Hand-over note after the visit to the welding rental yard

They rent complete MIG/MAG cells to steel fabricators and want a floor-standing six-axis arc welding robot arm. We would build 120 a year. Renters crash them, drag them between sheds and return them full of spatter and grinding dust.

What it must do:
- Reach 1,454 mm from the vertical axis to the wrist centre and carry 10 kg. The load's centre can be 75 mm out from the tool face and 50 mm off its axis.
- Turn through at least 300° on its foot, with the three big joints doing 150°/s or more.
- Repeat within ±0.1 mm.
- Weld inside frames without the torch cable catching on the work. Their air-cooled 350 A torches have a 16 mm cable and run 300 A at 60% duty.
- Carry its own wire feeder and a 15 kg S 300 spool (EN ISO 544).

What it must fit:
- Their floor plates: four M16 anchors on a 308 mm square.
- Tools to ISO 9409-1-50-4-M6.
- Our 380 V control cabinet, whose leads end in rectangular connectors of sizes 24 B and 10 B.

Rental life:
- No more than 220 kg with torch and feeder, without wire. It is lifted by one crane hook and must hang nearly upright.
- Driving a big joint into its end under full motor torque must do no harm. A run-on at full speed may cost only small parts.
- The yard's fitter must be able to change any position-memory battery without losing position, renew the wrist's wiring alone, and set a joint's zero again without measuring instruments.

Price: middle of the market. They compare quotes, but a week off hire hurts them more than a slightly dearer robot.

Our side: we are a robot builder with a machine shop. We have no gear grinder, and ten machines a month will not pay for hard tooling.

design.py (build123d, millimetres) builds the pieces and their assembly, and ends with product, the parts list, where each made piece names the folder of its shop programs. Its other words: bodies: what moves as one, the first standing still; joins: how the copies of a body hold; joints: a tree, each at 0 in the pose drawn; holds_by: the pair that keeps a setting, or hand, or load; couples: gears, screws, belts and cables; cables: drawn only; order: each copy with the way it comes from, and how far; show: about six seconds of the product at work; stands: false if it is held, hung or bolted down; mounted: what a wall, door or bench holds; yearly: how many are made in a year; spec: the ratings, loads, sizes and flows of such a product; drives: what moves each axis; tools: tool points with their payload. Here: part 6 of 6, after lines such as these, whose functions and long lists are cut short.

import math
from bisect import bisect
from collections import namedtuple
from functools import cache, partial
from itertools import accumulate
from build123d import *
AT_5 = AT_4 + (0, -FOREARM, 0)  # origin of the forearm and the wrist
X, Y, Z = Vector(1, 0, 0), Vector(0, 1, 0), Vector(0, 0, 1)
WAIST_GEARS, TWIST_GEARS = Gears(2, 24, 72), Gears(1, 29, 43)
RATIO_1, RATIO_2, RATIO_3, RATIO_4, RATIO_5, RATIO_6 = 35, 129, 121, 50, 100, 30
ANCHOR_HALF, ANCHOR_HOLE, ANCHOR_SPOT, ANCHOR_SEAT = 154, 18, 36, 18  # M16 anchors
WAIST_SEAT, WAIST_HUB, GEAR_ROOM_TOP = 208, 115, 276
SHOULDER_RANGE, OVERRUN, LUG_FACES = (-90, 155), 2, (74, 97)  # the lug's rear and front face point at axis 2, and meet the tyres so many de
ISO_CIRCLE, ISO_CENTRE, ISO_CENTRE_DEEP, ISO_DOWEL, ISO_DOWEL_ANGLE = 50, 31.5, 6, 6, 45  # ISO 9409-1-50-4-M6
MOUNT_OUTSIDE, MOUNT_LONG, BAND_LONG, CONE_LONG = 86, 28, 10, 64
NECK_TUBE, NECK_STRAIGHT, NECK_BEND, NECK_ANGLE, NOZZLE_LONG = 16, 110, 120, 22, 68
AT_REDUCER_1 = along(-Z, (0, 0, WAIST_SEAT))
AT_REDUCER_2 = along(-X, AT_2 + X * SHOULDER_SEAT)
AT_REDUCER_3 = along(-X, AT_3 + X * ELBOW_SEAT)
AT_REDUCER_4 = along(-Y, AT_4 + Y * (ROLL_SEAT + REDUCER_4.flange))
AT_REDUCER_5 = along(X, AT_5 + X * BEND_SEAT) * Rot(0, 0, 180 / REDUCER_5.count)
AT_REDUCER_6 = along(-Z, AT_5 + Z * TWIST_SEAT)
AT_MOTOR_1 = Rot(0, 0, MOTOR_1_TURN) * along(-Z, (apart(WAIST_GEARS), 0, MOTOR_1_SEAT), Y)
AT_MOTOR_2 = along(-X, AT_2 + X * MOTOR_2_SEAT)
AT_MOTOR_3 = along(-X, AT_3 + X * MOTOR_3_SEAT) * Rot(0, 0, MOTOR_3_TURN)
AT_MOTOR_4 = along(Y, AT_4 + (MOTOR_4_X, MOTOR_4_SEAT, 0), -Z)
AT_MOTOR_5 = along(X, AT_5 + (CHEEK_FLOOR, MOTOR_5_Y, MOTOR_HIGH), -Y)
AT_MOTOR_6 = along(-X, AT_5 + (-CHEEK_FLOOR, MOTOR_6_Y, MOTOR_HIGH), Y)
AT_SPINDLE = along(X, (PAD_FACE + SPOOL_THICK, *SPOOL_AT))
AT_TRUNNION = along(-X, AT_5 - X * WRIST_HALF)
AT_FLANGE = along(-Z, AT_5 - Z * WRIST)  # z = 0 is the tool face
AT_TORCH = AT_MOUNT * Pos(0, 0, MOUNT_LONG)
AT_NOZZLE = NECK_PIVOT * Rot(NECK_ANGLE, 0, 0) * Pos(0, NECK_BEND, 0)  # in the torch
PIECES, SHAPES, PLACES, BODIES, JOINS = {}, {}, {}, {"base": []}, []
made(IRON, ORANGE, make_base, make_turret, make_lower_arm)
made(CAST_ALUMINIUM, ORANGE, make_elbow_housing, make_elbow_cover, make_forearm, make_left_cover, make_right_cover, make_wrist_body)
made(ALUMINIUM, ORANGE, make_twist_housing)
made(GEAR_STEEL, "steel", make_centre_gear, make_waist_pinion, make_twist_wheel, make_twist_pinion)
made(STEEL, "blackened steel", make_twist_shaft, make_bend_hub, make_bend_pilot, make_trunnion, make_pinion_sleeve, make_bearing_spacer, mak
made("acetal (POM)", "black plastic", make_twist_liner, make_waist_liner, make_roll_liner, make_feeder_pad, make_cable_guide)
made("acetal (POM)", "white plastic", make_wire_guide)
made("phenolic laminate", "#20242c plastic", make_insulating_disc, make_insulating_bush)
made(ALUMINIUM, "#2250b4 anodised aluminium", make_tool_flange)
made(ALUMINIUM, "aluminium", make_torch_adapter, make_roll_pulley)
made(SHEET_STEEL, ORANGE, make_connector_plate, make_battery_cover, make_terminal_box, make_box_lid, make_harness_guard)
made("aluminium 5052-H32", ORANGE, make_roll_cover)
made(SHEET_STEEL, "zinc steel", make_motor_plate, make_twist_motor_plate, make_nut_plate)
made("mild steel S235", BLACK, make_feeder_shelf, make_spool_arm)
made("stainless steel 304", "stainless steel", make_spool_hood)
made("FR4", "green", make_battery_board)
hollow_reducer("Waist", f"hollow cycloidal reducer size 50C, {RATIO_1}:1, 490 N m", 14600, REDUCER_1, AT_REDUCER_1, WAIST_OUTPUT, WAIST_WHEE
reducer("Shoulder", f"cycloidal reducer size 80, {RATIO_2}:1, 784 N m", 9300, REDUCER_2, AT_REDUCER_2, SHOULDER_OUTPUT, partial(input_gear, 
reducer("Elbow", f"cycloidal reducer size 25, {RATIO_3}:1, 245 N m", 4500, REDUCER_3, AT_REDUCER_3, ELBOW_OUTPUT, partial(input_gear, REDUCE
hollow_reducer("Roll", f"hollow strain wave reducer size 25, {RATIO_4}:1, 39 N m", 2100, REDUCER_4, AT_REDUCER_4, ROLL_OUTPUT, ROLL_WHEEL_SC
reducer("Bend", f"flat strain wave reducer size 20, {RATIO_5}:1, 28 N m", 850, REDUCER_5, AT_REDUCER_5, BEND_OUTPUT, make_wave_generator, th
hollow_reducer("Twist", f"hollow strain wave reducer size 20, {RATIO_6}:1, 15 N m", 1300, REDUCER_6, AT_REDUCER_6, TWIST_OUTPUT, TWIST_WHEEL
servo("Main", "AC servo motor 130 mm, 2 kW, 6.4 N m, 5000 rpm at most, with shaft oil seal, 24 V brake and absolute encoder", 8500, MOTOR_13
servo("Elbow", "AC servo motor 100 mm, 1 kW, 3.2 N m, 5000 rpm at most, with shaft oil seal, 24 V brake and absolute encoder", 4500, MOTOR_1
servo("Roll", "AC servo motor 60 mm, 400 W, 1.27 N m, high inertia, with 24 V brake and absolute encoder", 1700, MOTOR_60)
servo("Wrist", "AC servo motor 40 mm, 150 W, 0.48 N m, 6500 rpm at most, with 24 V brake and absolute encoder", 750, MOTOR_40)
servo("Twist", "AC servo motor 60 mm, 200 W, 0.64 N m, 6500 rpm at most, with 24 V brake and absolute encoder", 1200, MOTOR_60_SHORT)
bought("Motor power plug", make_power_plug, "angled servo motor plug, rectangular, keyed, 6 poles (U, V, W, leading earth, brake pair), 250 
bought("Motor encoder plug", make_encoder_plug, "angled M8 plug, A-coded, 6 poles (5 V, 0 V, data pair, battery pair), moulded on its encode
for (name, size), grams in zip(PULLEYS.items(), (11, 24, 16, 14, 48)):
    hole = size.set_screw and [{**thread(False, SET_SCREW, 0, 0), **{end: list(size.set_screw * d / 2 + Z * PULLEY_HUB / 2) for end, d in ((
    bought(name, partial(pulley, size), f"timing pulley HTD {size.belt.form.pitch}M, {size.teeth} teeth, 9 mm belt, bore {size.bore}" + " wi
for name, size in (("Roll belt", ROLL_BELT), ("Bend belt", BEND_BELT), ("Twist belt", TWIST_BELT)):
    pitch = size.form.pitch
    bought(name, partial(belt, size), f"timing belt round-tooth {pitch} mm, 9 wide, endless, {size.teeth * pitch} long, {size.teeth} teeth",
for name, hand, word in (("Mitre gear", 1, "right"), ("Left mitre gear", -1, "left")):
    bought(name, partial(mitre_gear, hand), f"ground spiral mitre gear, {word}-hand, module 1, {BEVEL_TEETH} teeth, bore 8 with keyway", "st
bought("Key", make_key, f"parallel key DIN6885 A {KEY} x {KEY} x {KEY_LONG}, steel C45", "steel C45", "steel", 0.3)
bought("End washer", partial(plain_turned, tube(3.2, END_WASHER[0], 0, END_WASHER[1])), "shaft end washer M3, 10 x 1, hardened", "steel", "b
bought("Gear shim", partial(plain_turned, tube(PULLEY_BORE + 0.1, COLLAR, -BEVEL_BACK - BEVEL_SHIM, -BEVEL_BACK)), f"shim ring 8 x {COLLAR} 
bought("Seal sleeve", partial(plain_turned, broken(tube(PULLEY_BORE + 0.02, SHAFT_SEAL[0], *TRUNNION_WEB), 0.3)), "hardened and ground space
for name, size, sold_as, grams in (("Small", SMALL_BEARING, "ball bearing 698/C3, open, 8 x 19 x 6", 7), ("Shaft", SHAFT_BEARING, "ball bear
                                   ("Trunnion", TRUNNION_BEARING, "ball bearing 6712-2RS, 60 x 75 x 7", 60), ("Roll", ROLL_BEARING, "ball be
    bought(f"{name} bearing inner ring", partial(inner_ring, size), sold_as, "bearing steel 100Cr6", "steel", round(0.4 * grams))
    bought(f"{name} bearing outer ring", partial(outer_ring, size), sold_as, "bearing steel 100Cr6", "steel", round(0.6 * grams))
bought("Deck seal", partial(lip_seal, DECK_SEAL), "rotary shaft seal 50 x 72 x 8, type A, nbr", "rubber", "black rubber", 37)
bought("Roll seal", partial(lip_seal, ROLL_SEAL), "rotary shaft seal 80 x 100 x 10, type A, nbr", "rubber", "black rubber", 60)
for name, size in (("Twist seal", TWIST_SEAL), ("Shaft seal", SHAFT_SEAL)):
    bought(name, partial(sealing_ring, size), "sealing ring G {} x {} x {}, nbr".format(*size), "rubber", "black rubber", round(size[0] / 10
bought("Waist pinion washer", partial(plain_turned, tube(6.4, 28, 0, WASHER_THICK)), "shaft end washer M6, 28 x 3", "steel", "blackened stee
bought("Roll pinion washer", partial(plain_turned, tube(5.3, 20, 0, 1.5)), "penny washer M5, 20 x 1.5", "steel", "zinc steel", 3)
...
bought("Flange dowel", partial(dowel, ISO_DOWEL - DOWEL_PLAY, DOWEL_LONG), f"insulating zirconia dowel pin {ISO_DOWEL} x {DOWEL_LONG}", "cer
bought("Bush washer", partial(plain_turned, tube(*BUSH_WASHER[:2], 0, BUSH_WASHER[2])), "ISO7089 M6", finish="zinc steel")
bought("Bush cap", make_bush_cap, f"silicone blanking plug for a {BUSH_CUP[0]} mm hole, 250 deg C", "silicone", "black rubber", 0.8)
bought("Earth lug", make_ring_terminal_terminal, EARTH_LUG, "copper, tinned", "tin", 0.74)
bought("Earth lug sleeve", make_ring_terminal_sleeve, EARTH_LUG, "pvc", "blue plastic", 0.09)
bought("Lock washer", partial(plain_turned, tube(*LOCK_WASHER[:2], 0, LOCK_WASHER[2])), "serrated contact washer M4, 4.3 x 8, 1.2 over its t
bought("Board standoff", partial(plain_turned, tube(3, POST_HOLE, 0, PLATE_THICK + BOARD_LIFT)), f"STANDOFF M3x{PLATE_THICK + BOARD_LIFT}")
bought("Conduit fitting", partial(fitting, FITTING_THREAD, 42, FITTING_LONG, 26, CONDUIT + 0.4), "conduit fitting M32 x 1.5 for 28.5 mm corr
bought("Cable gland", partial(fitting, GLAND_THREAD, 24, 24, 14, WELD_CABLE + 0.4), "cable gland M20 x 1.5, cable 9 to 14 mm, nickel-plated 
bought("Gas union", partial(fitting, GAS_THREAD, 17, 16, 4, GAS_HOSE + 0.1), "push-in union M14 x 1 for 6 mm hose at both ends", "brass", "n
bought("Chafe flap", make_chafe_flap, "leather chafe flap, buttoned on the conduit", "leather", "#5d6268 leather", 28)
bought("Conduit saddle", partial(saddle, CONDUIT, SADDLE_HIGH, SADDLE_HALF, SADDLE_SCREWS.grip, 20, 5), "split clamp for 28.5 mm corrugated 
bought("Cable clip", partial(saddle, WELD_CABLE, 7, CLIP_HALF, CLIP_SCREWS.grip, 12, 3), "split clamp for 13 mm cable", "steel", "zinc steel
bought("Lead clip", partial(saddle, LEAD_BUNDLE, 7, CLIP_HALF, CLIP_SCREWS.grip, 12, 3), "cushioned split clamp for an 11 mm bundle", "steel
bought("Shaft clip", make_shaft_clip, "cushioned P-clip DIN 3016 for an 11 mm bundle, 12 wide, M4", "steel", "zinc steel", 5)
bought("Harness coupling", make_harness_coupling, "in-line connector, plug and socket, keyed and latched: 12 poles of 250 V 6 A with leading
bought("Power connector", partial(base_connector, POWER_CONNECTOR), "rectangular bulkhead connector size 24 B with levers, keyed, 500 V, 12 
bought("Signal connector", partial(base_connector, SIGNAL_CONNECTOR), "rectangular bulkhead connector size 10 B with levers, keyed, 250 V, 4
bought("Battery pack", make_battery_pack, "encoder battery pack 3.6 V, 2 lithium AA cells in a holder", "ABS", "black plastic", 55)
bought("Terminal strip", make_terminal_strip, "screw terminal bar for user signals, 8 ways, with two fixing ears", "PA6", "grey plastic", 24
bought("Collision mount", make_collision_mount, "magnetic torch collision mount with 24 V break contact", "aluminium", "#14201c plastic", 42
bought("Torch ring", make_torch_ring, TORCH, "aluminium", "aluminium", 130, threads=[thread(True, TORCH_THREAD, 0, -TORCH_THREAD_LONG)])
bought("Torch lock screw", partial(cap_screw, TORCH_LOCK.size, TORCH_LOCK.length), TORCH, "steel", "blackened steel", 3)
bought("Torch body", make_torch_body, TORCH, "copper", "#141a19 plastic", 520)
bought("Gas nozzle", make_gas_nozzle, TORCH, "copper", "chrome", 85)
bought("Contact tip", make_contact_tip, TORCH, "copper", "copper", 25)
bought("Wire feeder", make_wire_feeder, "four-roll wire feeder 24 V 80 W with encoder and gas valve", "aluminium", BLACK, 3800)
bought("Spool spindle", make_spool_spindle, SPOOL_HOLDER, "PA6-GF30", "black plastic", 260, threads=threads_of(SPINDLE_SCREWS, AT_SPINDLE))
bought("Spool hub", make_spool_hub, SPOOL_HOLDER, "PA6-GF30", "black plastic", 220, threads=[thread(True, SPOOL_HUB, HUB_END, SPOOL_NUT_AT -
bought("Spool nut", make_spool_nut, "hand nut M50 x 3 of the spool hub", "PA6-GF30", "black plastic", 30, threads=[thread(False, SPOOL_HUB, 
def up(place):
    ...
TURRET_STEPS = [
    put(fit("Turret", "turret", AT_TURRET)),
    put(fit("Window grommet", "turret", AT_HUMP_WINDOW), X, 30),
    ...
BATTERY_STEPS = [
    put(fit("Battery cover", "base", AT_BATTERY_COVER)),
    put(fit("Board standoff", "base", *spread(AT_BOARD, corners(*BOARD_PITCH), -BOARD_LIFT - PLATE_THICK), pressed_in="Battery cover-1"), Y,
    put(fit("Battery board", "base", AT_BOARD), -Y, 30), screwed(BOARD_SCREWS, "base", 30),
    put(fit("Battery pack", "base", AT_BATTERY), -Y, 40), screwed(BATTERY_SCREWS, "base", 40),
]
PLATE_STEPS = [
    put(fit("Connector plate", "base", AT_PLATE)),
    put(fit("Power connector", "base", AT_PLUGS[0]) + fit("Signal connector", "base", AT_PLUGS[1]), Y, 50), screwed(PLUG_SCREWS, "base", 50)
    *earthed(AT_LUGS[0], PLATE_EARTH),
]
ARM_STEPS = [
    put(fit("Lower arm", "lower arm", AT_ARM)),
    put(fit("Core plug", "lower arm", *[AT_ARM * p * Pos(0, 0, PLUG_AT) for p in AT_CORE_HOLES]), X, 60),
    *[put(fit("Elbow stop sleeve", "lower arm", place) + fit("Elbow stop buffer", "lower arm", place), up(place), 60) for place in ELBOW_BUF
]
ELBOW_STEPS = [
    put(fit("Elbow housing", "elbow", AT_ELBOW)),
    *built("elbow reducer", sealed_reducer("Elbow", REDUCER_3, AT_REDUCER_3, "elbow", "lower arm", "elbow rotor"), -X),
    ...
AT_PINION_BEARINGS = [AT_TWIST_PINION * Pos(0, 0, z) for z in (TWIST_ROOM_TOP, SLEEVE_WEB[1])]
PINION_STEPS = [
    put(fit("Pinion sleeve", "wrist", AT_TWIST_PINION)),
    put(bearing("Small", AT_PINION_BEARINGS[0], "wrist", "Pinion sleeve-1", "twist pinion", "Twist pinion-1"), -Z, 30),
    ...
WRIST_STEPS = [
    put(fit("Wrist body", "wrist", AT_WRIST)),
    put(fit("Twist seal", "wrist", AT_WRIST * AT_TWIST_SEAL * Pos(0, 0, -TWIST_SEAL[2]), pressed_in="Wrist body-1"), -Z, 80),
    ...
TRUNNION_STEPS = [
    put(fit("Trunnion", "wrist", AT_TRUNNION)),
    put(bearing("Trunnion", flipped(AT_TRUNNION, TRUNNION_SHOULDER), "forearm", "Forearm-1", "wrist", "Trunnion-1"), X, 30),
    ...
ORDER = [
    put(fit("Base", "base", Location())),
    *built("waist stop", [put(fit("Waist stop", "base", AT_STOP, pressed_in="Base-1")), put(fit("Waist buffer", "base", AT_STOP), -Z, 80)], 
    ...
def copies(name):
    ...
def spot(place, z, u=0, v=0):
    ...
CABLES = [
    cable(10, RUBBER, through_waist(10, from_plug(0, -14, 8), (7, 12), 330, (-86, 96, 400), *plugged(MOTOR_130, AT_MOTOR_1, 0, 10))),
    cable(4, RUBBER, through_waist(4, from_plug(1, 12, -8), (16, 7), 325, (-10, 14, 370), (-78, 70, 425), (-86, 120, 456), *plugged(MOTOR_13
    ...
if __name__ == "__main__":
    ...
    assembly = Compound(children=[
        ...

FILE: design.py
        *copies("Shoulder reducer output"),  # Shoulder reducer output
        *copies("Shoulder reducer input"),  # Shoulder reducer input
        *copies("Elbow reducer case"),  # Elbow reducer case
        *copies("Elbow reducer output"),  # Elbow reducer output
        *copies("Elbow reducer input"),  # Elbow reducer input
        *copies("Roll reducer case"),  # Roll reducer case
        *copies("Roll reducer output"),  # Roll reducer output
        *copies("Roll reducer input"),  # Roll reducer input
        *copies("Bend reducer case"),  # Bend reducer case
        *copies("Bend reducer output"),  # Bend reducer output
        *copies("Bend reducer input"),  # Bend reducer input
        *copies("Twist reducer case"),  # Twist reducer case
        *copies("Twist reducer output"),  # Twist reducer output
        *copies("Twist reducer input"),  # Twist reducer input
        *copies("Main motor stator"),  # Main motor stator
        *copies("Main motor brake"),  # Main motor brake
        *copies("Main motor encoder"),  # Main motor encoder
        *copies("Main motor rotor"),  # Main motor rotor
        *copies("Elbow motor stator"),  # Elbow motor stator
        *copies("Elbow motor brake"),  # Elbow motor brake
        *copies("Elbow motor encoder"),  # Elbow motor encoder
        *copies("Elbow motor rotor"),  # Elbow motor rotor
        *copies("Roll motor stator"),  # Roll motor stator
        *copies("Roll motor brake"),  # Roll motor brake
        *copies("Roll motor encoder"),  # Roll motor encoder
        *copies("Roll motor rotor"),  # Roll motor rotor
        *copies("Wrist motor stator"),  # Wrist motor stator
        *copies("Wrist motor brake"),  # Wrist motor brake
        *copies("Wrist motor encoder"),  # Wrist motor encoder
        *copies("Wrist motor rotor"),  # Wrist motor rotor
        *copies("Twist motor stator"),  # Twist motor stator
        *copies("Twist motor brake"),  # Twist motor brake
        *copies("Twist motor encoder"),  # Twist motor encoder
        *copies("Twist motor rotor"),  # Twist motor rotor
        *copies("Motor power plug"),  # Motor power plug
        *copies("Motor encoder plug"),  # Motor encoder plug
        *copies("Small pulley"),  # Small pulley
        *copies("Large pulley"),  # Large pulley
        *copies("Twist motor pulley"),  # Twist motor pulley
        *copies("Twist shaft pulley"),  # Twist shaft pulley
        *copies("Roll motor pulley"),  # Roll motor pulley
        *copies("Roll belt"),  # Roll belt
        *copies("Bend belt"),  # Bend belt
        *copies("Twist belt"),  # Twist belt
        *copies("Mitre gear"),  # Mitre gear
        *copies("Left mitre gear"),  # Left mitre gear
        *copies("Key"),  # Key
        *copies("End washer"),  # End washer
        *copies("Gear shim"),  # Gear shim
        *copies("Seal sleeve"),  # Seal sleeve
        *copies("Small bearing inner ring"),  # Small bearing inner ring
        *copies("Small bearing outer ring"),  # Small bearing outer ring

        *copies("Shaft bearing inner ring"),  # Shaft bearing inner ring
        *copies("Shaft bearing outer ring"),  # Shaft bearing outer ring
        *copies("Trunnion bearing inner ring"),  # Trunnion bearing inner ring
        *copies("Trunnion bearing outer ring"),  # Trunnion bearing outer ring
        *copies("Roll bearing inner ring"),  # Roll bearing inner ring
        *copies("Roll bearing outer ring"),  # Roll bearing outer ring
        *copies("Deck seal"),  # Deck seal
        *copies("Roll seal"),  # Roll seal
        *copies("Twist seal"),  # Twist seal
        *copies("Shaft seal"),  # Shaft seal
        *copies("Waist pinion washer"),  # Waist pinion washer
        *copies("Roll pinion washer"),  # Roll pinion washer
        *copies("Core plug"),  # Core plug
        *copies("Box grommet"),  # Box grommet
        *copies("Lead grommet"),  # Lead grommet
        *copies("Window grommet"),  # Window grommet
        *copies("Shaft grommet"),  # Shaft grommet
        *copies("Floor grommet"),  # Floor grommet
        *copies("Deck grommet"),  # Deck grommet
        *copies("Blind grommet"),  # Blind grommet
        *copies("Waist buffer"),  # Waist buffer
        *copies("Stop buffer"),  # Stop buffer
        *copies("Elbow stop sleeve"),  # Elbow stop sleeve
        *copies("Elbow stop buffer"),  # Elbow stop buffer
        *copies("Zero pin"),  # Zero pin
        *copies("Roll dowel"),  # Roll dowel
        *copies("Flange dowel"),  # Flange dowel
        *copies("Bush washer"),  # Bush washer
        *copies("Bush cap"),  # Bush cap
        *copies("Earth lug"),  # Earth lug
        *copies("Earth lug sleeve"),  # Earth lug sleeve
        *copies("Lock washer"),  # Lock washer
        *copies("Board standoff"),  # Board standoff
        *copies("Conduit fitting"),  # Conduit fitting
        *copies("Cable gland"),  # Cable gland
        *copies("Gas union"),  # Gas union
        *copies("Chafe flap"),  # Chafe flap
        *copies("Conduit saddle"),  # Conduit saddle
        *copies("Cable clip"),  # Cable clip
        *copies("Lead clip"),  # Lead clip
        *copies("Shaft clip"),  # Shaft clip
        *copies("Harness coupling"),  # Harness coupling
        *copies("Power connector"),  # Power connector
        *copies("Signal connector"),  # Signal connector
        *copies("Battery pack"),  # Battery pack
        *copies("Terminal strip"),  # Terminal strip
        *copies("Collision mount"),  # Collision mount
        *copies("Torch ring"),  # Torch ring
        *copies("Torch lock screw"),  # Torch lock screw
        *copies("Torch body"),  # Torch body
        *copies("Gas nozzle"),  # Gas nozzle
        *copies("Contact tip"),  # Contact tip
        *copies("Wire feeder"),  # Wire feeder
        *copies("Spool spindle"),  # Spool spindle
        *copies("Spool hub"),  # Spool hub
        *copies("Spool nut"),  # Spool nut
        *copies("O-ring 30x2"),  # O-ring 30x2
        *copies("O-ring 47x2"),  # O-ring 47x2
        *copies("O-ring 48x2"),  # O-ring 48x2
        *copies("O-ring 52x2"),  # O-ring 52x2
        *copies("O-ring 80x2"),  # O-ring 80x2
        *copies("O-ring 95x1.5"),  # O-ring 95x1.5
        *copies("O-ring 110x1.5"),  # O-ring 110x1.5
        *copies("O-ring 117x2"),  # O-ring 117x2
        *copies("O-ring 157x2"),  # O-ring 157x2
        *copies("O-ring 179x2"),  # O-ring 179x2
        *copies("Set screw M4x5"),  # Set screw M4x5
        *copies("Set screw M4x8"),  # Set screw M4x8
        *copies("Set screw M5x5"),  # Set screw M5x5
        *copies("Set screw M6x6"),  # Set screw M6x6
        *copies("Set screw M8x8"),  # Set screw M8x8
        *copies("Set screw M12x16"),  # Set screw M12x16
        *copies("Screw M2x12"),  # Screw M2x12
        *copies("Screw M3x6"),  # Screw M3x6
        *copies("Screw M3x8"),  # Screw M3x8
        *copies("Screw M3x12"),  # Screw M3x12
        *copies("Screw M3x14"),  # Screw M3x14
        *copies("Screw M4x6"),  # Screw M4x6
        *copies("Screw M4x8"),  # Screw M4x8
        *copies("Screw M4x10"),  # Screw M4x10
        *copies("Screw M4x12"),  # Screw M4x12
        *copies("Screw M4x16"),  # Screw M4x16
        *copies("Screw M5x10"),  # Screw M5x10
        *copies("Screw M5x12"),  # Screw M5x12
        *copies("Screw M5x14"),  # Screw M5x14
        *copies("Screw M5x16"),  # Screw M5x16
        *copies("Screw M5x20"),  # Screw M5x20
        *copies("Screw M5x25"),  # Screw M5x25
        *copies("Screw M5x60"),  # Screw M5x60
        *copies("Screw M6x16"),  # Screw M6x16
        *copies("Screw M6x20"),  # Screw M6x20
        *copies("Screw M6x25"),  # Screw M6x25
        *copies("Screw M6x30"),  # Screw M6x30
        *copies("Screw M6x35"),  # Screw M6x35
        *copies("Screw M8x16"),  # Screw M8x16
        *copies("Screw M8x25"),  # Screw M8x25
        *copies("Screw M8x30"),  # Screw M8x30
        *copies("Screw M8x35"),  # Screw M8x35
        *copies("Screw M8x50"),  # Screw M8x50
        *copies("Screw M12x30"),  # Screw M12x30
        *copies("Screw M12x35"),  # Screw M12x35
        *copies("Screw M12x50"),  # Screw M12x50
    ])


def hinge(name, on, moves, at, axis, *limits):
    return {"name": name, "type": "hinge", "on": on, "moves": moves, "at": list(at), "axis": list(axis), **({"range": list(limits)} if limits else {})}


def spins(name, on, place):
    return hinge(name, on, name, place.position, up(place))


def geared(follows, drive, ratio, *between, **words):
    return {"follows": follows, "drive": drive, "ratio": ratio, "between": list(between), **words}


def reduced(follows, joint, ratio, moved="output"):
    return geared(follows, joint, ratio, f"{joint.capitalize()} reducer input-1", f"{joint.capitalize()} reducer {moved}-1", unit=True)


def drive(joint, motor, copy, rated, peak, speed, **words):
    return {"joint": joint, "by": [f"{motor} motor stator-{copy}", f"{motor} motor rotor-{copy}"], "rated": rated, "peak": peak, "speed": speed, "brake": True, **words}


product = {
    "name": "Six-axis hollow-wrist arc welding robot",
    "yearly": 120,
    "pieces": PIECES,
    "bodies": BODIES,
    "joins": JOINS,
    "joints": [
        hinge("waist", "base", "turret", (0, 0, WAIST_SEAT), Z, -167, 167),
        hinge("shoulder", "turret", "lower arm", AT_REDUCER_2.position, X, *SHOULDER_RANGE),
        hinge("elbow", "lower arm", "elbow", AT_REDUCER_3.position, X, -150, 85),
        hinge("roll", "elbow", "forearm", AT_REDUCER_4.position, -Y, -190, 190),
        hinge("bend", "forearm", "wrist", AT_5, X, -195, 40),
        hinge("twist", "wrist", "flange", AT_REDUCER_6.position, -Z, -360, 360),
        spins("waist input", "turret", AT_REDUCER_1), spins("waist rotor", "turret", AT_MOTOR_1),
        spins("shoulder rotor", "turret", AT_MOTOR_2), spins("elbow rotor", "elbow", AT_MOTOR_3),
        spins("roll input", "elbow", AT_REDUCER_4), spins("roll rotor", "elbow", AT_MOTOR_4),
        spins("bend input", "forearm", AT_REDUCER_5), spins("bend rotor", "forearm", AT_MOTOR_5),
        spins("twist input", "wrist", AT_REDUCER_6), spins("twist pinion", "wrist", AT_PINION_BEARINGS[0]), spins("twist shaft", "wrist", AT_TRUNNION), spins("twist rotor", "forearm", AT_MOTOR_6),
        {**spins("spool", "turret", AT_SPINDLE), "holds_by": ["Spool spindle-1", "Spool hub-1"]},
    ],
    "couples": [
        reduced("waist input", "waist", RATIO_1),
        geared("waist rotor", "waist input", -WAIST_GEARS.wheel / WAIST_GEARS.pinion, "Waist pinion-1", "Centre gear-1"),
        reduced("shoulder rotor", "shoulder", -RATIO_2),
        reduced("elbow rotor", "elbow", RATIO_3),
        reduced("roll input", "roll", -RATIO_4),
        {"follows": "roll rotor", "drive": "roll input", "between": ["Roll motor pulley-1", "Roll pulley-1"], "belt": "Roll belt-1"},
        reduced("bend input", "bend", RATIO_5 + 1, "case"),
        {"follows": "bend rotor", "drive": "bend input", "between": ["Small pulley-1", "Large pulley-1"], "belt": "Bend belt-1"},
        reduced("twist input", "twist", -RATIO_6),
        geared("twist pinion", "twist input", TWIST_GEARS.wheel / TWIST_GEARS.pinion, "Twist pinion-1", "Twist wheel-1"),
        geared("twist shaft", "twist pinion", 1, "Left mitre gear-1", "Mitre gear-1"),
        {"follows": "twist rotor", "drive": "twist shaft", "between": ["Twist motor pulley-1", "Twist shaft pulley-1"], "belt": "Twist belt-1"},
    ],
    # Rated is the lesser of motor and reducer. Beside each: motor speed, and the torque for weight, payload and a ramp to full speed in 0.3 s.
    "drives": [
        drive("waist", "Main", 1, 490, 1225, 169),  # 2960 rpm, 1020 N m
        drive("shoulder", "Main", 2, 690, 1500, 169),  # 3630 rpm, 1350 N m; the current limit sets the peak, for the waist bearing's sake
        drive("elbow", "Elbow", 1, 245, 612, 169),  # 3410 rpm, 350 N m
        drive("roll", "Roll", 1, 39, 98, 301),  # 3760 rpm, 35 N m
        drive("bend", "Wrist", 1, 28, 57, 220),  # 5560 rpm, 30 N m
        drive("twist", "Twist", 1, 15, 27, 743, **{"with": "bend"}),  # 5970 rpm, 16 N m; the mitre gears turn at 5510 rpm, 5.8 m/s, and the reducer's input at 3720
    ],
    "tools": [{"on": "Tool flange-1", "at": list(AT_FLANGE.position), "payload_kg": 10}],
    "cables": CABLES,
    "order": ORDER,
    "show": [
        {"move": {"waist": -35, "shoulder": 35, "elbow": 5, "roll": 40, "bend": -25, "twist": -60}, "seconds": 1.2},  # down to the start of the seam
        {"move": {"waist": 25, "shoulder": 32, "elbow": 10, "roll": 35, "bend": -30, "twist": 30}, "seconds": 2, "steady": True},  # weld
        {"move": {"waist": 40, "shoulder": 10, "elbow": -10, "roll": -60, "bend": -60, "twist": 330}, "seconds": 1.4},  # lift off and turn the torch
        {"move": {"waist": 0, "shoulder": 0, "elbow": 0, "roll": 0, "bend": 0, "twist": 0}, "seconds": 1.4},
    ],
    "stands": False,
    "mounted": ["Base-1"],
    "spec": {"grams": 180000, "volts": 380, "mates": [["Tool flange-1", f"PCD {ISO_CIRCLE}"], ["Base-1", f"holes {2 * ANCHOR_HALF}"]],
             "flows": [{"of": "argon", "bar": 0.2, "in": list(spot(AT_TORCH, BAND_LONG + 3)), "out": list(spot(AT_TORCH * AT_NOZZLE, NOZZLE_LONG - 8, 5.4))}]},
}
